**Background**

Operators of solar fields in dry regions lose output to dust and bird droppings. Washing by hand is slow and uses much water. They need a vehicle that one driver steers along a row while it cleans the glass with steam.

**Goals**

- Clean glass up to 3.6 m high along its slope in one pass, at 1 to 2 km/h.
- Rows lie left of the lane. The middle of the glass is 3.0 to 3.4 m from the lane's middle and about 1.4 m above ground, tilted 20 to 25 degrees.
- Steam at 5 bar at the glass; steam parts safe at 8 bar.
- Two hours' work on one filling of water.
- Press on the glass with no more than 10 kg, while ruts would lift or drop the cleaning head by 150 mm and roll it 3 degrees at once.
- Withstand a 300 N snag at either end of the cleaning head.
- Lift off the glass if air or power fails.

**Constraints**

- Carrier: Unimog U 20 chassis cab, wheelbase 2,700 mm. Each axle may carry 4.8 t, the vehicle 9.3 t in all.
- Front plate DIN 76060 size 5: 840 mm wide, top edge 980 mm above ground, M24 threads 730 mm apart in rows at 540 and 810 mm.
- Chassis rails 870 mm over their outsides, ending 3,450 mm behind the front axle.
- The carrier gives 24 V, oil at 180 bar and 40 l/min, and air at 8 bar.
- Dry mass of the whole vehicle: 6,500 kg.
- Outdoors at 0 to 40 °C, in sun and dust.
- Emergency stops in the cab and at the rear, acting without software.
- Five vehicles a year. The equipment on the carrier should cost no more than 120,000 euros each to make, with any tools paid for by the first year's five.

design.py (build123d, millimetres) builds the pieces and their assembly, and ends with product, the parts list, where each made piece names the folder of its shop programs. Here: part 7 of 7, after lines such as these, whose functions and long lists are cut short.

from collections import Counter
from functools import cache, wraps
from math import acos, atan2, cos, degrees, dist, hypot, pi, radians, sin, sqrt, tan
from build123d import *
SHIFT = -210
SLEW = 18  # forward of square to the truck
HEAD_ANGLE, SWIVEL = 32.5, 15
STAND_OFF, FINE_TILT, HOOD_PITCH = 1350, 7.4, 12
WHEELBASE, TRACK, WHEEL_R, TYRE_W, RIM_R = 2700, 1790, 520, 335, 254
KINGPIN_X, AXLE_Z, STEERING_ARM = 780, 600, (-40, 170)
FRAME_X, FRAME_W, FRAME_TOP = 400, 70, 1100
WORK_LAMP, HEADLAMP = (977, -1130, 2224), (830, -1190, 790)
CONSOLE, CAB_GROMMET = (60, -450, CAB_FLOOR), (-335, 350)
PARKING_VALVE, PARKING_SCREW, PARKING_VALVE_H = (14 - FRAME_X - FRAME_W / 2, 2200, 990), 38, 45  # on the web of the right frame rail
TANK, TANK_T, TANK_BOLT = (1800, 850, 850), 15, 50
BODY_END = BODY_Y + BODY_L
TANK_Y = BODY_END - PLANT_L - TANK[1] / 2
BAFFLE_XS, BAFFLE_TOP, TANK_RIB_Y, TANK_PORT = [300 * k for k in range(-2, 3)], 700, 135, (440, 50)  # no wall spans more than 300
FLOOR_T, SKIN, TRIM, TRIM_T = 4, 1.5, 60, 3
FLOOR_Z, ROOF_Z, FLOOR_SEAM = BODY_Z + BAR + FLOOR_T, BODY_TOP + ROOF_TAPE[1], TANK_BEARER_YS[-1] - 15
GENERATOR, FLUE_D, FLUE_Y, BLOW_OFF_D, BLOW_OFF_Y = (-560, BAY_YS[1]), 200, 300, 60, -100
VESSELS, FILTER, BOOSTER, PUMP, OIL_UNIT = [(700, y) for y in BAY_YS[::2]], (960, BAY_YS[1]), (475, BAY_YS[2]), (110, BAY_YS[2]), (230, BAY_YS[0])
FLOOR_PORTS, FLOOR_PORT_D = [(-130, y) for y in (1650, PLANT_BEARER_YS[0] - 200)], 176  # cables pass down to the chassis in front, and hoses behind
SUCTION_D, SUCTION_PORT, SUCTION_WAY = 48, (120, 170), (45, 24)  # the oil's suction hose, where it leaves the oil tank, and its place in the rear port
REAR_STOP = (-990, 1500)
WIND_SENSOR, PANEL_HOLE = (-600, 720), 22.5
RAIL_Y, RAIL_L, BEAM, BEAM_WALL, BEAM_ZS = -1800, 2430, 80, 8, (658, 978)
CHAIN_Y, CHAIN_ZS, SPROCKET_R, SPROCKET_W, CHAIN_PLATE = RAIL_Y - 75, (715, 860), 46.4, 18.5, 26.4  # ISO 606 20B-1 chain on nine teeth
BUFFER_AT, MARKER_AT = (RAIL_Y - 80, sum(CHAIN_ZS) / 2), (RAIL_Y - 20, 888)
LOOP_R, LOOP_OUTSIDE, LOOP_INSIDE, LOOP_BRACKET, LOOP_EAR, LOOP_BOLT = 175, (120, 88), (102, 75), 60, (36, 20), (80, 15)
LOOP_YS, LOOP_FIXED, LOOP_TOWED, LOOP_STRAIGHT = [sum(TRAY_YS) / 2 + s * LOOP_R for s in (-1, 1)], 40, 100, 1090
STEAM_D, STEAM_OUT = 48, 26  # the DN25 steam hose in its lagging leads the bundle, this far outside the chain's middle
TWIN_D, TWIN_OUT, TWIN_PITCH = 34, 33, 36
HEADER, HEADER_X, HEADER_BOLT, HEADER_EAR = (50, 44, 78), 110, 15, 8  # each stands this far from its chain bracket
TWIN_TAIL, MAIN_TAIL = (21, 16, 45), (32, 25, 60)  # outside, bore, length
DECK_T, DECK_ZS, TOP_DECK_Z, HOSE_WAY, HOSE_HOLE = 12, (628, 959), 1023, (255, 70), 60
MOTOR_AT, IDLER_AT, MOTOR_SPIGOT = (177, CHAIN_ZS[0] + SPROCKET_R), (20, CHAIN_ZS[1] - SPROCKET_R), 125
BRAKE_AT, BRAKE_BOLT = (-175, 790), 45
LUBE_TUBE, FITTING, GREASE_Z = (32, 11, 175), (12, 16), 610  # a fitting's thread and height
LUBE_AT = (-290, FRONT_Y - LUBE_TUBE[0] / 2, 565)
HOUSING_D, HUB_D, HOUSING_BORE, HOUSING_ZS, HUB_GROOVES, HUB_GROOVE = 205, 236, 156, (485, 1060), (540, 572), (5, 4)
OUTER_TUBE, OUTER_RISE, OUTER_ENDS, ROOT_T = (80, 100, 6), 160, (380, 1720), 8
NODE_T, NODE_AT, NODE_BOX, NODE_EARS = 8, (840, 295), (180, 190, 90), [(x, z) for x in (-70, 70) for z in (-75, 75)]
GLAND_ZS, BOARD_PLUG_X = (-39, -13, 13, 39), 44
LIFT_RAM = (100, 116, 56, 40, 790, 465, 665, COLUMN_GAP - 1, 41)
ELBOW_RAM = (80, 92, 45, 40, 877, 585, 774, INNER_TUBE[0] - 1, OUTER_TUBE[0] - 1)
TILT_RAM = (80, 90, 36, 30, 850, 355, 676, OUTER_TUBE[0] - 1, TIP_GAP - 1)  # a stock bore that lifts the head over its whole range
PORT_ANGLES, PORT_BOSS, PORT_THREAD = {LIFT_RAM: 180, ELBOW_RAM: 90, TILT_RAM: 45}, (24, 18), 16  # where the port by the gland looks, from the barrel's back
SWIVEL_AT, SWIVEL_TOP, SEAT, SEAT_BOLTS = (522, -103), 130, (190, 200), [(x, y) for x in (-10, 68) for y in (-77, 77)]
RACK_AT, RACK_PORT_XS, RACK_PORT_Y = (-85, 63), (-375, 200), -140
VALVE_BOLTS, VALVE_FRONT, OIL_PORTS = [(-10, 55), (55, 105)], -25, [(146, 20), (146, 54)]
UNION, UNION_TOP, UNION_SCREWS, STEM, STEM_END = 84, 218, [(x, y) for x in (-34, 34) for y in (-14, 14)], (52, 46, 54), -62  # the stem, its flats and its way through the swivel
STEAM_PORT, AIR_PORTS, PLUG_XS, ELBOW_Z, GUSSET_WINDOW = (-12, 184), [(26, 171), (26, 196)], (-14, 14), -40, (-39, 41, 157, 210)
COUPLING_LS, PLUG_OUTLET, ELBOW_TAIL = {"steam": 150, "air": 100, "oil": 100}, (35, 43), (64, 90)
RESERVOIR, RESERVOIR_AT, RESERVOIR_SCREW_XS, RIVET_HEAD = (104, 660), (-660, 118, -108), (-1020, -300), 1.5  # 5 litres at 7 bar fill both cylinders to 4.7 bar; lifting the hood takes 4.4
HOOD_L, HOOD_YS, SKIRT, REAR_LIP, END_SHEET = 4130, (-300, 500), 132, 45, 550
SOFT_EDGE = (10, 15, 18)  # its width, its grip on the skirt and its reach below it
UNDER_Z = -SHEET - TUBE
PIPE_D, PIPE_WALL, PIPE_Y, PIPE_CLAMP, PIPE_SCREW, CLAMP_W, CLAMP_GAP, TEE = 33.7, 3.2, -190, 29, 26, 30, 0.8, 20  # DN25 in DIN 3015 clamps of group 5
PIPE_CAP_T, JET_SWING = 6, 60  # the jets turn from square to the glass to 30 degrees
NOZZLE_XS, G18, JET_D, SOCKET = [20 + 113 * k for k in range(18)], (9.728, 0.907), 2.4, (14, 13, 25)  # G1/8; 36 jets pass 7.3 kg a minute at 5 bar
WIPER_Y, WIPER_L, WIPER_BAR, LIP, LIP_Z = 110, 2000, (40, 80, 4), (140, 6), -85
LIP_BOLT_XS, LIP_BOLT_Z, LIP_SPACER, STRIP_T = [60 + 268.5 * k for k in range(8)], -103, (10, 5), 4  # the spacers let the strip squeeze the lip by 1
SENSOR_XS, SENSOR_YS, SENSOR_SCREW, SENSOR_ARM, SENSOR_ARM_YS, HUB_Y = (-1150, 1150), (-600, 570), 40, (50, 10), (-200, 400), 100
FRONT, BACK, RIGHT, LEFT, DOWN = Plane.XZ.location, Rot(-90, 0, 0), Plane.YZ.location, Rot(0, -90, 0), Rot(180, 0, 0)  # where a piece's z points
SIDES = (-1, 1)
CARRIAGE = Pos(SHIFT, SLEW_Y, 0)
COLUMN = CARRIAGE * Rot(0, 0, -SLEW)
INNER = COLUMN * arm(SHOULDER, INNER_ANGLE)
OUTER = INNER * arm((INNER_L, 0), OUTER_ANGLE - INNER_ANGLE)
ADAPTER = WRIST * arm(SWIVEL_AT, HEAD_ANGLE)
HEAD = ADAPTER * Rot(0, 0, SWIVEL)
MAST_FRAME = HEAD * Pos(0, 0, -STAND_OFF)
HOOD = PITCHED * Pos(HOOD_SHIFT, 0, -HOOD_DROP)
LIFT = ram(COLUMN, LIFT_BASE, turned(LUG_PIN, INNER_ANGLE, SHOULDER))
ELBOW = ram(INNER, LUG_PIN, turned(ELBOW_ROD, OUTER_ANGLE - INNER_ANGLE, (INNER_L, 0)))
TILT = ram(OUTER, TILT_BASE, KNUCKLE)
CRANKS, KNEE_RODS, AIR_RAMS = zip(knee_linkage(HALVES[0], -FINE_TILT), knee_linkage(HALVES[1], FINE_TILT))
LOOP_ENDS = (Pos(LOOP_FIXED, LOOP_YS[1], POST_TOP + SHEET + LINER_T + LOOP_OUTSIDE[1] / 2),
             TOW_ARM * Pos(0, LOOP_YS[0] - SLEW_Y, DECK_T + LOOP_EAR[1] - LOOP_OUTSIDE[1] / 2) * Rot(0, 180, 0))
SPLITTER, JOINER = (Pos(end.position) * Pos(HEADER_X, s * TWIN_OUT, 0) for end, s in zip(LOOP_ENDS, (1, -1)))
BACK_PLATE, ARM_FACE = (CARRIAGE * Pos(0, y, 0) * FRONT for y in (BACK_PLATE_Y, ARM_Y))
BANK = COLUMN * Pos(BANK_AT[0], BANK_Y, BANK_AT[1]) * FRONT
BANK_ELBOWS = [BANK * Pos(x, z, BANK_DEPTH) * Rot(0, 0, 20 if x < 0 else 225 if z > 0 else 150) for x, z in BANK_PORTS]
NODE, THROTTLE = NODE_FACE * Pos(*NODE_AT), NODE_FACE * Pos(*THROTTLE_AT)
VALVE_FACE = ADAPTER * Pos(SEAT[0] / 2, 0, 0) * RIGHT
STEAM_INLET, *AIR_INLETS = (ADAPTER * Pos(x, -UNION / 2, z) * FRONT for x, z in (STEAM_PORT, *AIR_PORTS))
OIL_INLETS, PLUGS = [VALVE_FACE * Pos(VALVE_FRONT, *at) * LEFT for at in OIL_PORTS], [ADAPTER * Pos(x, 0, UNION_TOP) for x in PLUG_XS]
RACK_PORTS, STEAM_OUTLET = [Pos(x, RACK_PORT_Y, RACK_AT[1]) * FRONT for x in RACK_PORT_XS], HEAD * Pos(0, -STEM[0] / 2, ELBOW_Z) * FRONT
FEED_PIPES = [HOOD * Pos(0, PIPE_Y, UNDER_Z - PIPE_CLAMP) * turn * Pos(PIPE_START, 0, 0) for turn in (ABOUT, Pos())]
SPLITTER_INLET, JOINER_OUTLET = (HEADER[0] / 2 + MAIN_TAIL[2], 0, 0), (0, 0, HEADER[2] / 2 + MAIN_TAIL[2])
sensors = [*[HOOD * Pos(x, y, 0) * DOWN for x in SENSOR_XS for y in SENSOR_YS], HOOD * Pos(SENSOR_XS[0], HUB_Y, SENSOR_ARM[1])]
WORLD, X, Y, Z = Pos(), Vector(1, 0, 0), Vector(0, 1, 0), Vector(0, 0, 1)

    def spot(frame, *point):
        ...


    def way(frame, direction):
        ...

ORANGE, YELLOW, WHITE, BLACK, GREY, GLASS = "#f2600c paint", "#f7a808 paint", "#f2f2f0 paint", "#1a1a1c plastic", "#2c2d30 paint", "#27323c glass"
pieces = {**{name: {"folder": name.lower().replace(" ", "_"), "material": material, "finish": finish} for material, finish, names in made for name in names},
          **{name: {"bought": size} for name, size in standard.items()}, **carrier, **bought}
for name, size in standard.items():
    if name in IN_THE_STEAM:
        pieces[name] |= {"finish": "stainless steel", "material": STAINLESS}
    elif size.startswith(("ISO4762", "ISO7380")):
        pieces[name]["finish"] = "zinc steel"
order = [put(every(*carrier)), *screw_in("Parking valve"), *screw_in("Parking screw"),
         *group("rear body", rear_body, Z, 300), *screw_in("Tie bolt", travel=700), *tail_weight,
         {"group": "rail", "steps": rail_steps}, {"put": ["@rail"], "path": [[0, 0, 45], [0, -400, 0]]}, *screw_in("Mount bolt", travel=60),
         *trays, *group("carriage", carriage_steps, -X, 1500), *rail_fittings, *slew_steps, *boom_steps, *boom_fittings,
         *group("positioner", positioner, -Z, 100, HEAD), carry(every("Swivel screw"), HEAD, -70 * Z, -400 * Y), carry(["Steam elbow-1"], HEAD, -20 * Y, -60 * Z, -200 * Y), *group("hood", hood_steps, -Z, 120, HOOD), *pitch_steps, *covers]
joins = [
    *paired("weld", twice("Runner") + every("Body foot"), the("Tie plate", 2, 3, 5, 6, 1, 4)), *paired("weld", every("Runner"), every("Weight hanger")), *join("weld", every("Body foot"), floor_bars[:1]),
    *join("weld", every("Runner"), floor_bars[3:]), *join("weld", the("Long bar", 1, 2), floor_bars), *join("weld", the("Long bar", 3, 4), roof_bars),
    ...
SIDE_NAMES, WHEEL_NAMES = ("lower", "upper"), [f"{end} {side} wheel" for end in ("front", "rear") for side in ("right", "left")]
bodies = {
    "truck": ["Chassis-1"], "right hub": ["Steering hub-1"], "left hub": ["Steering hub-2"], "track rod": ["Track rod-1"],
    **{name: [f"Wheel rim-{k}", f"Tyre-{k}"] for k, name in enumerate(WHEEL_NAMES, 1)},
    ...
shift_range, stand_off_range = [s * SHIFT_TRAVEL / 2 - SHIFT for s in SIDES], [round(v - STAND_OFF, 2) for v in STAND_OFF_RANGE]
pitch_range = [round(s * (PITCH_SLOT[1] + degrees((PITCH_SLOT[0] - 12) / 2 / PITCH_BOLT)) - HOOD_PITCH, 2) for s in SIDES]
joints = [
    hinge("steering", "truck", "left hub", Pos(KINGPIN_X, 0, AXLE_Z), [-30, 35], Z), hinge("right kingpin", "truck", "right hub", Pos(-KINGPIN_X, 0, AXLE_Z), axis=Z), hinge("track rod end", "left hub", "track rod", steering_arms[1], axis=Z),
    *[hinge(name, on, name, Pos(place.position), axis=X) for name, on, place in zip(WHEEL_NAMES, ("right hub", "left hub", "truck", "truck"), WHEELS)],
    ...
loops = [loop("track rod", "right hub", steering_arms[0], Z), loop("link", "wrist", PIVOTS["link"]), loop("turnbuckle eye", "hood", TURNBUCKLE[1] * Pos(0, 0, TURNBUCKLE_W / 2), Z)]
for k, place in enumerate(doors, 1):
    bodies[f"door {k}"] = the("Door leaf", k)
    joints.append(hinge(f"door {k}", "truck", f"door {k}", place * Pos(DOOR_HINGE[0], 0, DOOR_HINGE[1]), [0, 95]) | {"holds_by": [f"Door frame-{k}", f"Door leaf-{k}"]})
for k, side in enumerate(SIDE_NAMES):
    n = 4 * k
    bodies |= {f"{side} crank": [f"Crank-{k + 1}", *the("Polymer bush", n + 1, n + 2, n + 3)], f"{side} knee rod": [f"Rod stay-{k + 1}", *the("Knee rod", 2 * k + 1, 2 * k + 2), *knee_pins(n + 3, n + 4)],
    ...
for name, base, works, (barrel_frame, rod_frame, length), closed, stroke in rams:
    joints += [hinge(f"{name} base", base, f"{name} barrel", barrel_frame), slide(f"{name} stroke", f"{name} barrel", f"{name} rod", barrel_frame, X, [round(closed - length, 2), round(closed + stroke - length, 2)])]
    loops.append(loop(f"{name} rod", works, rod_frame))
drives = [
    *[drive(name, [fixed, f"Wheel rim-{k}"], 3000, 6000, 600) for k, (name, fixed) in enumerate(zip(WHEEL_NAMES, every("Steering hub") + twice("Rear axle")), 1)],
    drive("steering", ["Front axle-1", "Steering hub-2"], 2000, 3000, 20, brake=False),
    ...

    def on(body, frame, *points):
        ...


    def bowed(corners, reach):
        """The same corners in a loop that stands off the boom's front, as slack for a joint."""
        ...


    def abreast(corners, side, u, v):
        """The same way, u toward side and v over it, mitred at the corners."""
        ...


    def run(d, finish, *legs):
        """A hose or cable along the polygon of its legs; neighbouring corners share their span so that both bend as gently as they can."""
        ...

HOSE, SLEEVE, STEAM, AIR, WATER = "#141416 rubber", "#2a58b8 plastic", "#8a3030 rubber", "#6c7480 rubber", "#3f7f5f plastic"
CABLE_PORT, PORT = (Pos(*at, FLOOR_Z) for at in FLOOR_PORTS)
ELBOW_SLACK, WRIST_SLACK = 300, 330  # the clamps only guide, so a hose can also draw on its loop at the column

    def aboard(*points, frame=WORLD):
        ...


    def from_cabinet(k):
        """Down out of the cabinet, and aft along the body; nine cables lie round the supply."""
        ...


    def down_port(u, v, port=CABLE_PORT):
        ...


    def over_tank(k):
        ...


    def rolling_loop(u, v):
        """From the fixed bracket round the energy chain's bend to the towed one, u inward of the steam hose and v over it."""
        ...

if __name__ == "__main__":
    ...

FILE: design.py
    def supply(u, v):
        """Under the cab to the tray, through the energy chain, and from the tow arm to the back of the column."""
        way_out = aboard((-130, 1480, 1135), (-130, 525, 1135), (540, 525, 1135), (540, -350, 1135), (540, -750, 1015), (540, -1020, 1015), (540, LOOP_YS[1] + STEAM_OUT, 1015),
                         (265, LOOP_YS[1] + STEAM_OUT, 1015))
        towed = on("carriage", LOOP_ENDS[1], (-20, -STEAM_OUT, 0), (-215, -STEAM_OUT, 0), (-215, -STEAM_OUT, -350)) + on("column", COLUMN, (-200, 320, 1400))
        return abreast(way_out, X, u, v)[:-1] + aboard((265, STEAM_OUT - u, v), frame=LOOP_ENDS[0]) + rolling_loop(u, v)[1:3] + abreast(towed, Y, u, v)[1:]

    def slew_loop(u, v):
        """From the tow arm to the boom's first clamp, 2.3 m of hose hang free round the column."""
        return abreast(on("column", COLUMN, (-590, 90, 1290), (-490, -230, 1330), (-270, -215, 1480), (-200, -195, 1700)), Z, u, v)

    def outside_booms(k):
        """The way of the air lines and the node's cable, tied outside the clamps."""
        inner, outer = INNER * Pos(0, 0, 23 * k), OUTER * Pos(0, 0, 23 * k)
        return (on("inner boom", inner, (30, -195, 160), (500, -164, 25), (870, -164, 45), (1380, -164, -10), (1720, -164, 0))
                + bowed(on("inner boom", inner, (2000, -168, 10)) + on("outer boom", outer, (110, -168, 95)), ELBOW_SLACK) + on("outer boom", outer, (440, -172, 195), (640, -172, 165), (900, -172, 160)))

    def outside_tip(k):
        outer = OUTER * Pos(0, 0, 23 * k)
        return on("outer boom", outer, (1290, -165, 230)) + bowed(on("outer boom", outer, (1620, -165, 165)), WRIST_SLACK)

    def into_fitting(place, reach, sag):
        """From the loop that hangs in front of the wrist, straight to the tail of a coupling or plug."""
        lead = on("wrist", place, (0, 0, 45))
        return [(body, at - sag * Z) for body, at in bowed(lead, reach)] + lead + on("wrist", place, (0, 0, 0))

    def from_rotor(side, y):
        return on("box", HEAD, (side * STEM[1] / 2, y, ELBOW_Z - 8), (side * 88, y, ELBOW_Z - 8))

    def in_clamps(k, *more):
        """The way of a working hose up the inner boom."""
        z = 15 * k - 37.5
        return on("column", COLUMN, (-215 - 8 * k, -150, 1700)) + on("inner boom", INNER, (-20, -135, 110 + z), (110, -125, z), (195, -72, z), (290, -72, z), *[(x, -72, z) for x in more])

    def over_elbow(k):
        z = OUTER_RISE + 14 * k - 49
        return in_clamps(k, 1720) + bowed(in_clamps(k, 1980 + 8 * k)[-1:] + on("outer boom", OUTER, (90, -74, z - 105)), ELBOW_SLACK) + on("outer boom", OUTER, (440, -72, z))

    def from_bank(k, reach=45):
        return on("column", BANK_ELBOWS[k], (-50, 0, 36), (-50 - reach, 0, 36))

    def to_boom(k):
        """From an upper section of the bank to the boom's foot; the right-hand ports arch over the bank."""
        row, right = divmod(k, 2)
        arch = [(55, -300 + 16 * row, 1795), (-80, -300 + 16 * row, 1700)] if right else []
        return from_bank(6 + k, 135 - 35 * row if right else 45) + on("column", COLUMN, *arch, (-235 - 6 * k, -290 + 14 * k, 1560 + 12 * k))

    def round_column(k, x):
        """Round the column's left, in a bight that pays out the last 33 degrees of slew, and down past the decks."""
        drop = 14 * k
        bight = on("column", COLUMN, (-250, -215, 1290 - drop), (-290, 20, 1250 - drop) if x > 0 else (-350, -70, 1320 - drop))
        behind = [(-170, 230, 1260 - drop), (x - 40, 215, 1270 - drop), (x, HOSE_WAY[1], 1190)] if x > 0 else [(x, HOSE_WAY[1], 1310 - drop)]
        return bight + on("carriage", CARRIAGE, *behind, (x, HOSE_WAY[1], 1080), (x, HOSE_WAY[1], 930))

    def to_carriage(k, x):
        """From a lower section of the bank; the right-hand ports dip under it."""
        row, right = divmod(k, 2)
        return from_bank(k, 70) + on("column", COLUMN, *[(120 + 14 * row, -265, 1330 - 14 * row)] * right) + round_column(k, x)

    def ram_ports(name, size, frames):
        """Mouth of a barrel's valve block, and of the port by its gland."""
        return f"{name} barrel", frames[0], 1.5 * size[3] + 110, size[1] / 2 + 18, size[6] - 75

    def from_node(k):
        return on("outer boom", NODE * Pos(0, GLAND_ZS[k], 0), (BOARD_PLUG_X, 0, 21), (BOARD_PLUG_X, 0, 60), (NODE_BOX[0] / 2 + 30, 0, 60), (165 + 8 * k, 0, 60))

    def to_head(k):
        reach, height = PLUG_OUTLET
        return from_node(k) + on("outer boom", OUTER, (1040 + 20 * k, -140, 230)) + outside_tip(-0.4 - 0.4 * k) + into_fitting(PLUGS[k - 1] * Pos(0, -reach, height) * FRONT, 300, 80)

    lift, elbow, tilt = ram_ports("lift", LIFT_RAM, LIFT), ram_ports("elbow", ELBOW_RAM, ELBOW), ram_ports("tilt", TILT_RAM, TILT)
    throttle_top, reservoir = THROTTLE * Pos(0, 44, 0), HEAD * Pos(*RESERVOIR_AT) * Pos(RESERVOIR[1] / 2, 0, 0)
    right, left = MOTOR_AT[0] + SPROCKET_R, IDLER_AT[0] - SPROCKET_R
    wrap = [("carriage", right, CHAIN_ZS[0]), ("sprocket", right, MOTOR_AT[1] + SPROCKET_R + 9), ("idler", left, IDLER_AT[1] - SPROCKET_R - 9), ("carriage", left, CHAIN_ZS[1])]
    chain = [run(10, "blackened steel", aboard((88 - RAIL_L / 2, 0, CHAIN_ZS[0]), frame=Pos(0, CHAIN_Y + y, 0)),
                 *[on(body, Pos(SHIFT, CHAIN_Y + y, 0), (x, 0, z)) for body, x, z in wrap],
                 aboard((RAIL_L / 2 - 88, 0, CHAIN_ZS[1]), frame=Pos(0, CHAIN_Y + y, 0))) for y in (-15, 15)]
    energy_chain = [run(14, BLACK, rolling_loop(STEAM_OUT + s * (LOOP_OUTSIDE[0] / 2 - 7), t * (LOOP_OUTSIDE[1] / 2 - 7))) for s in SIDES for t in SIDES]
    generator, cylinders = Pos(*GENERATOR, FLOOR_Z), [(f"{side} air barrel", frames[0]) for side, frames in zip(SIDE_NAMES, AIR_RAMS)]
    twin_tail, twin_zs = -HEADER[0] / 2 - TWIN_TAIL[2], (-TWIN_PITCH / 2, TWIN_PITCH / 2)
    steam = [run(STEAM_D, STEAM, aboard((150, -400, 880), (150, -400, 1120), frame=generator), aboard((0, 0, 1120), (0, 0, 1135 - FLOOR_Z), frame=PORT), supply(0, 0)[:6],
                 aboard((390, 0, -44), (155, 0, 0), SPLITTER_INLET, frame=SPLITTER)),
             *[run(TWIN_D, STEAM, aboard((twin_tail, 0, z), frame=SPLITTER), rolling_loop(STEAM_OUT - TWIN_OUT, z)[1:3], on("carriage", JOINER, (twin_tail, 0, z))) for z in twin_zs],
             run(STEAM_D, STEAM, on("carriage", JOINER, JOINER_OUTLET, (0, 0, 350)), supply(0, 0)[-1:], slew_loop(0, 0),
                 on("inner boom", INNER, (-10, -175, 60), (150, -108, 20), (330, -108, 20), (700, -108, -20), (1380, -108, -20), (1770, -108, -20)),
                 bowed(on("inner boom", INNER, (1990, -112, -15)) + on("outer boom", OUTER, (125, -112, 50)), ELBOW_SLACK),
                 on("outer boom", OUTER, (390, -103, 160), (590, -103, 160), (700, -103, 160), (900, -103, 135), (1130, -103, 160), (1240, -103, 160), (1370, -103, 160)),
                 bowed(on("outer boom", OUTER, (1640, -135, 110)), WRIST_SLACK), into_fitting(STEAM_INLET * Pos(0, 0, COUPLING_LS["steam"]), 235, 25)),
             run(STEAM_D, STEAM, on("box", STEAM_OUTLET, (0, -ELBOW_TAIL[1], ELBOW_TAIL[0])), on("box", HEAD, (0, -90, -720)), on("mast", MAST_FRAME, (420, -190, 560), (390, -170, 260)),
                 on("hood", HOOD * Pos(0, PIPE_Y, UNDER_Z - PIPE_CLAMP), (0, 0, 380), (0, 0, 130)))]
    air = [*[run(22, AIR, abreast(aboard((-562, 1250, 780), (-562, 1090, 780), (-275, 1090, 780), (-275, 1090, 1010), (-30, 1090, 1030), (-55, 860, 1120)), Z, 26 * k, 0), supply(66, 42 * k - 21)[1:],
                 slew_loop(48, 24 * k - 12), outside_booms(k), outside_tip(k), into_fitting(place * Pos(0, 0, COUPLING_LS["air"]), 330, 22)) for k, place in enumerate(AIR_INLETS)],
           *[run(12, "stainless steel", from_rotor(-1, 8 * s), on("box", reservoir, (225 + 7 * s, 10 * s - 8, 10), (60, 10 * s - 8, 10))) for s in SIDES],
           *[run(12, AIR, on("box", reservoir, (25 + 18 * k, -25, -8), (25 + 18 * k, -85 + 20 * k, -8)), on("box", HEAD, *more), on(*cylinders[k], (-20, 0, 85), (100, 0, 80)))
             for k, more in enumerate(([(-300, 25, -215)], [(-230, 40, -220), (-110, -45, -220), (200, -45, -220)]))],
           run(10, AIR, aboard((-520, 1950, 800), (-520, 2040, 800), (-330, 2040, 800)), aboard((90, -140, 0), (25, -125, 0), (25, -50, 0), frame=Pos(*PARKING_VALVE))),
           run(10, AIR, aboard((25, 50, -10), (25, 130, -10), (200, 260, -60), frame=Pos(*PARKING_VALVE)), aboard((-240, WHEELBASE - 200, AXLE_Z), (-240, WHEELBASE - 65, AXLE_Z)))]
    oil_outlet, suction_x = Pos(*OIL_UNIT, FLOOR_Z) * Pos(SUCTION_PORT[0], 0, SUCTION_PORT[1]), FLOOR_PORTS[1][0] + SUCTION_WAY[0]
    oil = [run(30, SLEEVE, aboard((-90, 1500, 850), (-90, 1650, 850), (-90, 1650, 1119)), supply(40, -16), on("column", COLUMN, (-450, 150, 1445), (-370, -120, 1490), (-215, -150, 1680), (-35, -175, 1685))),
           run(30, SLEEVE, aboard((-100, -120, 680), (-100, -120, 860), frame=Pos(*OIL_UNIT, FLOOR_Z)), aboard((40, -22, 860), (40, -22, 1151 - FLOOR_Z), frame=PORT), supply(40, 16),
               on("column", COLUMN, (-500, 140, 1250), (-420, -170, 1340), (-170, -175, 1440), (-35, -175, 1440))),
           run(SUCTION_D, HOSE, aboard((0, -250, 0), (0, -460, 0), frame=oil_outlet), aboard((*SUCTION_WAY, SUCTION_PORT[1]), (*SUCTION_WAY, 1085 - FLOOR_Z), frame=PORT),
               aboard((suction_x, 1800, 1085), (suction_x, 1800, 720), (suction_x, 1500, 720))),
           *[run(13, HOSE, to_carriage(k, x), on("carriage", CARRIAGE, (x, HOSE_WAY[1], 560), (port, HOSE_WAY[1], 505), (port, -30, 505))) for k, x, port in ((0, 254, 195), (1, 270, 222))],
           *[run(10, HOSE, on("carriage", CARRIAGE, (x, -30, 455), *more, (port, -12, 400))) for x, port, more in ((195, -200, [(195, 140, 420), (-200, 140, 400)]), (222, 290, [(222, 60, 440), (290, 60, 400)]))],
           *[run(13, HOSE, to_carriage(k, -205 - 20 * k), on("carriage", BACK_PLATE * Pos(*BRAKE_AT), (75 - 30 * k, 95, 25), (75 - 30 * k, 42, 25))) for k in (2, 3)],
           *[run(13, HOSE, on("carriage", BACK_PLATE, (BRAKE_AT[0] + 60, BRAKE_AT[1] + 15 * s, 25), (-50, BRAKE_AT[1] + 15 * s, 25), (20, 920 + 10 * s, 25), (MOTOR_AT[0] + 26 * s - 20, 935, 40), (MOTOR_AT[0] + 26 * s, 930, 215), (MOTOR_AT[0] + 26 * s, MOTOR_AT[1] + 95, 215))) for s in SIDES],
           run(13, HOSE, from_bank(4, 70), on("column", COLUMN, (-100, -320, 1410), (120, -330, 1380), (260, -160, 1500)), on(*lift[:2], (lift[2] - 170, 0, -lift[3]), (lift[2] - 80, 0, -lift[3]))),
           run(13, HOSE, from_bank(5), on("column", COLUMN, (240, -200, 1500), (345, -40, 1590)), on(*lift[:2], (lift[2] + 60, 0, -lift[3] - 95), (lift[2] + 60, 0, -lift[3]), (lift[2], 0, -lift[3]))),
           run(12, HOSE, on(*lift[:2], (lift[2], -16, -lift[3] - 4), (lift[2] + 150, -24, -lift[3]), (lift[4] - 110, 0, 6 - lift[3]), (lift[4] - 12, 0, 6 - lift[3]))),
           *[run(13, HOSE, to_boom(k), in_clamps(k, 1330), on("inner boom", INNER, (1450 + 20 * k, -95 - 15 * k, -170 + 20 * k)),
                 on(*elbow[:2], (elbow[2] + 250, 15 * k - 85, -85 - 10 * k), (elbow[2] + 110, 15 * k, -elbow[3] - 4), (elbow[2], 15 * k, -elbow[3] - 4))) for k in (0, 1)],
           run(12, HOSE, on(*elbow[:2], (elbow[2], -16, 4 - elbow[3]), (elbow[2] + 90, -20, 6 - elbow[3]), (elbow[2] + 220, 8 - elbow[3], -15), (elbow[4] - 100, 8 - elbow[3], 0), (elbow[4] - 12, 8 - elbow[3], 0))),
           *[run(13, HOSE, to_boom(k), over_elbow(k), on("outer boom", OUTER, (570, -72, 135 + 14 * k), (600, -95, 215), (545 + 12 * k, -105, 300), (590, -115, 440 - 14 * k)),
                 on("outer boom", throttle_top, (25, 135 - 14 * k, 95 - 20 * k), (25, 0, 100 - 22 * k))) for k in (2, 3)],
           *[run(13, HOSE, on("outer boom", throttle_top, (-46, 10 * s - 12, 30), (-235 + 8 * s, 10 * s - 12, 30)), on(*tilt[:2], (tilt[2] - 250 + 8 * s, -8 * s, tilt[3] + 10), (tilt[2] - 80, -8 * s, tilt[3]))) for s in SIDES],
           run(12, HOSE, on(*tilt[:2], (tilt[2], 0, tilt[3]), (tilt[2] + 250, 0, tilt[3] + 5), (tilt[4] - 110, -43, 43), (tilt[4] - 12, -39, 39))),
           *[run(13, HOSE, to_boom(k), over_elbow(k), on("outer boom", OUTER * Pos(0, 0, 14 * k - 56), (700, -72, 165), (1240, -72, 160), (1410, -72, 160)),
                 bowed(on("outer boom", OUTER, (1660, -100, 125 + 14 * k)), WRIST_SLACK / 2), into_fitting(place * Pos(0, 0, COUPLING_LS["oil"]), 150, 85)) for k, place in enumerate(OIL_INLETS, 4)],
           *[run(10, HOSE, on("wrist", VALVE_FACE, (VALVE_FRONT, 112, 35 + 12 * s), (RACK_PORT_Y, 112, 35 + 12 * s)), on("wrist", ADAPTER * place * Rot(0, 0, turn), *more, (PORT_BOSS[0] / 2, 0, -6)))
             for s, place, turn, more in zip(SIDES, RACK_PORTS, (0, 140), ([(75, 0, -6)], []))],
           run(6, HOSE, on("carriage", CARRIAGE * Pos(*LUBE_AT), (LUBE_TUBE[2] + FITTING[1], 0, 0), (LUBE_TUBE[2] + 40, 0, 0), (LUBE_TUBE[2] + 40, -15, 45), (125, 5, 45), (125, -LUBE_AT[1], 45)),
               on("carriage", CARRIAGE, (-HUB_D / 2 - FITTING[1], 0, GREASE_Z)))]
    first, second = (Pos(*at, FLOOR_Z + 1200) for at in VESSELS)
    booster, pump, water_filter = Pos(*BOOSTER, FLOOR_Z), Pos(*PUMP, FLOOR_Z), Pos(*FILTER, FLOOR_Z + 600)
    tank_outlet = Pos(TANK_PORT[0], TANK_Y + TANK[1] / 2 + 140, FLOOR_Z + TANK_PORT[1])

    water = [run(22, WATER, aboard((0, 0, 0), (0, 40, 0), (BOOSTER[0] - TANK_PORT[0], 130, 0), frame=tank_outlet), aboard((0, -110, TANK_PORT[1]), frame=booster)),
             run(22, WATER, aboard((0, -75, 105), (0, -75, 330), (0, -255, 600), frame=booster), aboard((-120, 45, 0), frame=water_filter)),
             run(22, WATER, aboard((-120, -45, 0), (-480, -45, 0), frame=water_filter), aboard((-250, 25, -260), (-250, 25, 0), (-90, 25, 0), frame=first)),
             run(22, WATER, aboard((-90, -25, 0), (-340, -25, 0), frame=first), aboard((-340, -25, 0), (-90, -25, 0), frame=second)),
             run(22, WATER, aboard((-90, 25, 0), (-445, 25, 0), frame=second), aboard((145, 25, 190), frame=pump)),
             run(22, WATER, aboard((145, -40, 190), (145, -40, 330), frame=pump), aboard((560, 380, 330), (400, 380, 330), frame=generator))]
    drain = run(13, WATER, aboard((45, BLOW_OFF_Y, 960), (250, BLOW_OFF_Y, 950), (400, -500, 700), frame=generator), down_port(-32, 58, PORT)[1:], aboard((-32, 58, -560), frame=PORT))
    fuel = run(13, HOSE, aboard((560, 1860, 620), (560, 1860, 540), (-270, 1830, 540), (-270, 1830, 1090), (-270, 3650, 1090)), aboard((0, 60, 1090 - FLOOR_Z), frame=PORT),
               down_port(0, 60, PORT)[:1:-1], aboard((430, -590, 285), (220, -670, 285), (60, -670, 285), frame=generator))
    hub = sensors[-1]
    leads = [run(14, HOSE, from_cabinet(0), down_port(-55, 30), aboard((-200, 1780, 800), (-FRAME_X - FRAME_W / 2, 1780, 800))),
             run(8, HOSE, from_cabinet(1), down_port(-55, -30), aboard((-185, 1400, 1135), (-185, 600, 1135), (CAB_GROMMET[0], 500, 1180), (*CAB_GROMMET, 1180), (*CAB_GROMMET, 1420), (CONSOLE[0], 340, 1345), (CONSOLE[0], CONSOLE[1] + 110, 1380))),
             run(8, HOSE, from_cabinet(2), down_port(62, -10), supply(66, -5), on("column", COLUMN, (-400, 220, 1490), (-310, -60, 1370), (-200, -200, 1330), (20, -180, 1330), (20, -180, 1422))),
             run(8, HOSE, from_cabinet(3), down_port(62, -30), supply(66, 5), slew_loop(44, -32), outside_booms(-0.8), on("outer boom", OUTER, (1010, -140, 170)), from_node(0)[::-1]),
             run(10, HOSE, over_tank(4), aboard((PUMP[0] - 90, OIL_UNIT[1] - 200, 2600), (PUMP[0] - 90, PUMP[1], 2600), (PUMP[0] - 90, PUMP[1], FLOOR_Z + 210))),
             run(8, HOSE, aboard((-40, 0, 210), (-40, 0, 290), (100, 130, 290), frame=pump), aboard((0, 70, 200), (0, 70, 95), frame=booster)),
             run(6, HOSE, from_cabinet(8), down_port(-62, 0), aboard((230, -330, 120), (200, -200, 115), (200, 0, 0), (PARKING_VALVE_H + 65, 0, 0), frame=Pos(*PARKING_VALVE))),
             run(6, HOSE, from_cabinet(9), down_port(-36, -52), aboard((-166, 1400, 1090), (-166, 1300, 920))),
             run(10, HOSE, over_tank(5), aboard((-370, -700, 1000), (-370, 0, 1000), (-370, 0, 800), frame=generator)),
             run(6, HOSE, over_tank(6), aboard((-1020, BODY_END - 400, 2600), (REAR_STOP[0], BODY_END - 200, REAR_STOP[1]), (REAR_STOP[0], BODY_END + SKIN - 45, REAR_STOP[1]))),
             run(5, HOSE, from_cabinet(7), aboard((-130, 1550, 2300), (WIND_SENSOR[0], 1100, 2550), (*WIND_SENSOR, 2550), (*WIND_SENSOR, ROOF_Z + SKIN - 25))),
             run(8, HOSE, from_node(3), on("outer boom", OUTER, (1000, -105, 425), (800, -100, 440)), on(*tilt[:2], (tilt[2] - 40, -50, tilt[3] + 55), (tilt[2] - 40, 0, tilt[3] + 55), (tilt[2] - 40, 0, tilt[3] + 14))),
             *[run(8, HOSE, to_head(k)) for k in (1, 2)],
             run(8, HOSE, from_rotor(1, 8), on("box", HEAD, (110, 50, -150), (300, 70, -260)), on(*cylinders[1], (150, 0, 190), (150, 0, 105))),
             run(8, HOSE, on(*cylinders[0], (120, 0, 105), (120, 0, 190)), on("box", HEAD, (0, -140, -380)), on(*cylinders[1], (120, 0, 190), (120, 0, 105))),
             run(8, HOSE, from_rotor(1, -8), on("box", HEAD, (90, -70, -160), (45, -70, -450), (45, -70, -720)), on("mast", MAST_FRAME, (420, -150, 560), (390, -130, 260)),
                 on("hood", HOOD, (-60, PIPE_Y + 30, 300), (-60, PIPE_Y + 30, 5), (-820, -230, 5), (SENSOR_XS[0] + 75, -230, 5)), on("hood", hub, (75, 0, 14), (22, 0, 14))),
             *[run(6, HOSE, on("hood", hub, (-22, 20 * s, 14), (-50, 20 * s, 14)), on("hood", place, (-50, 25 * s, -10), (-50, 0, 25), (-18, 0, 25))) for s, place in zip(SIDES, sensors[:2])],
             *[run(6, HOSE, on("hood", hub, (22, 20 * s, 14), (60, 20 * s, 14)), on("hood", HOOD, (SENSOR_XS[0] + 70, y, 4), (SENSOR_XS[1] - 50, y, 4)), on("hood", place, (-50, 25 * s, -10), (-50, 0, 25), (-18, 0, 25)))
               for s, y, place in zip(SIDES, (-250, 440), sensors[2:4])],
             run(6, HOSE, on("hood", hub, (-22, 0, 14), (-65, 0, 14)), on("hood", HOOD * Pos(SENSOR_XS[0] - 65, HOOD_YS[0], 0), (0, 150, 6), (0, -30, 30), (0, -30, -50), (0, -8, SOFT_EDGE[1] - SKIRT))),
             run(6, HOSE, on("box", reservoir, (22, 0, -70), (22, 0, -190)), on(*cylinders[0], (180, 0, 200), (180, 0, 105))),
             run(6, HOSE, on("wrist", ADAPTER, (UNION / 2, 20, 195), (86, 20, 195), (86, 135, 185), (30, 150, 115), (30, SEAT[1] / 2, 115))),
             *[run(6, HOSE, on("column", BANK, (x, -140, 40), (x, -215, 40)), round_column(k, 268), on("carriage", CARRIAGE, *more)) for k, x, more in (
                 (4, -30, [(268, HOSE_WAY[1], 880), (225, -118, 880), (MOTOR_AT[0], -118, 840), (MOTOR_AT[0], -118, MOTOR_AT[1] + 29)]), (5, -10, [(268, HOSE_WAY[1], 560), (220, 170, 370), (0, 170, 370), (0, 110, 370)]))],
             run(6, HOSE, on("column", BANK, (60, 140, 40), (60, 200, 40)), on(*lift[:2], (lift[2] + 140, -190, 30), (lift[2] - 40, -110, -lift[3]), (lift[2] - 40, -24, -lift[3]))),
             run(6, HOSE, on("column", BANK, (-30, 140, 40), (-30, 200, 40)), on("inner boom", INNER, (0, -230, -40), (200, -152, -70), (880, -152, -60), (1150, -110, -150)),
                 on(*elbow[:2], (elbow[2] - 40, -90, -elbow[3]), (elbow[2] - 40, -24, -elbow[3]))),
             *[run(6, HOSE, aboard((s * HEADLAMP[0], HEADLAMP[1] + 50, HEADLAMP[2] - 55), (s * HEADLAMP[0], -1300, 735), (s * 1170, -1520, 800), (s * 1170, -1700, MARKER_AT[1]), (s * 1170, MARKER_AT[0] + 22, MARKER_AT[1]))) for s in SIDES]]
    cables = [*chain, *energy_chain, *steam, *air, *oil, *water, drain, *leads, fuel]
    product = {
        "name": "Steam cleaning vehicle for solar rows",
        "yearly": 5,
        "pieces": pieces, "bodies": bodies, "joins": joins, "joints": joints, "loops": loops, "drives": drives, "cables": cables, "order": order,
        "stops": [{"joint": "side shift", "at": at, "between": [f"Carriage cheek-{k}", f"Shift buffer-{k}"]} for k, at in enumerate(shift_range, 1)]
        + [{"joint": "stand-off", "at": at, "between": [f"Air rod-{k}", f"Air barrel-{k}"]} for at in stand_off_range for k in (1, 2)]
        + [{"joint": "hood pitch", "at": at, "between": ["Pitch bolt-1", "Pitch plate-1"]} for at in pitch_range]
        + [{"joint": f"{side} jets", "at": at, "between": [f"Pipe cap-{k}", f"End rib-{k}"]} for k, side in enumerate(SIDE_NAMES, 1) for at in (0, JET_SWING)],
        "couples": [{"follows": name, "drive": "side shift", "ratio": round(s * 180 / (pi * SPROCKET_R), 4), "cable": True} for name, s in (("shift sprocket", -1), ("shift idler", 1))],
        "rolls": {"along": [0, -1, 0], "wheels": [[name, f"Tyre-{k}"] for k, name in enumerate(WHEEL_NAMES, 1)]},
        "tools": [{"on": "Wiper bar-1", "at": spot(HOOD, 0, WIPER_Y, LIP_Z - LIP[0]), "payload_kg": 10}],
        "show": [{"move": {"stand-off": -330, "shoulder": 10, "elbow": 12, "head tilt": -14, "fine tilt": FINE_TILT}, "seconds": 0.9},
                 {"move": {"side shift": 700, "slew": SLEW, "head swivel": -SWIVEL, "steering": 12}, "seconds": 1},
                 {"move": {"side shift": 400, "slew": -9.5, "head swivel": 10, "shoulder": 3.5, "elbow": 0, "head tilt": -9.4, "steering": 0}, "seconds": 1},
                 {"move": {"stand-off": 0}, "seconds": 0.5},
                 {"move": {"roll": 600, "shoulder": 6.3, "elbow": -2.3, "head tilt": -7.6, "stand-off": 90, "fine tilt": FINE_TILT - 2}, "seconds": 1, "steady": True},
                 {"move": {"roll": 1200, "shoulder": -0.6, "elbow": 2.1, "head tilt": -9.6, "stand-off": -150, "fine tilt": FINE_TILT + 2}, "seconds": 1, "steady": True},
                 {"move": {"roll": 1800, "shoulder": 3.5, "elbow": 0, "head tilt": -9.4, "stand-off": 0, "fine tilt": FINE_TILT}, "seconds": 1, "steady": True}],
        "spec": {"grams": 6500000, "volts": 24,
                 "flows": [{"of": "steam", "bar": 5, "in": spot(HOOD, 0, PIPE_Y, UNDER_Z - PIPE_CLAMP + 120), "out": spot(place, NOZZLE_XS[-1], 0, -SOCKET[2] - 12), "bore": 2} for place in FEED_PIPES],
                 "loads": [{"in": "Steam pipe-1", "bar": 8}, {"on": "Wiper bar-1", "newtons": 300, "way": way(HOOD, Y), "at": spot(HOOD, WIPER_L, WIPER_Y, LIP_BOLT_Z)}]},
    }
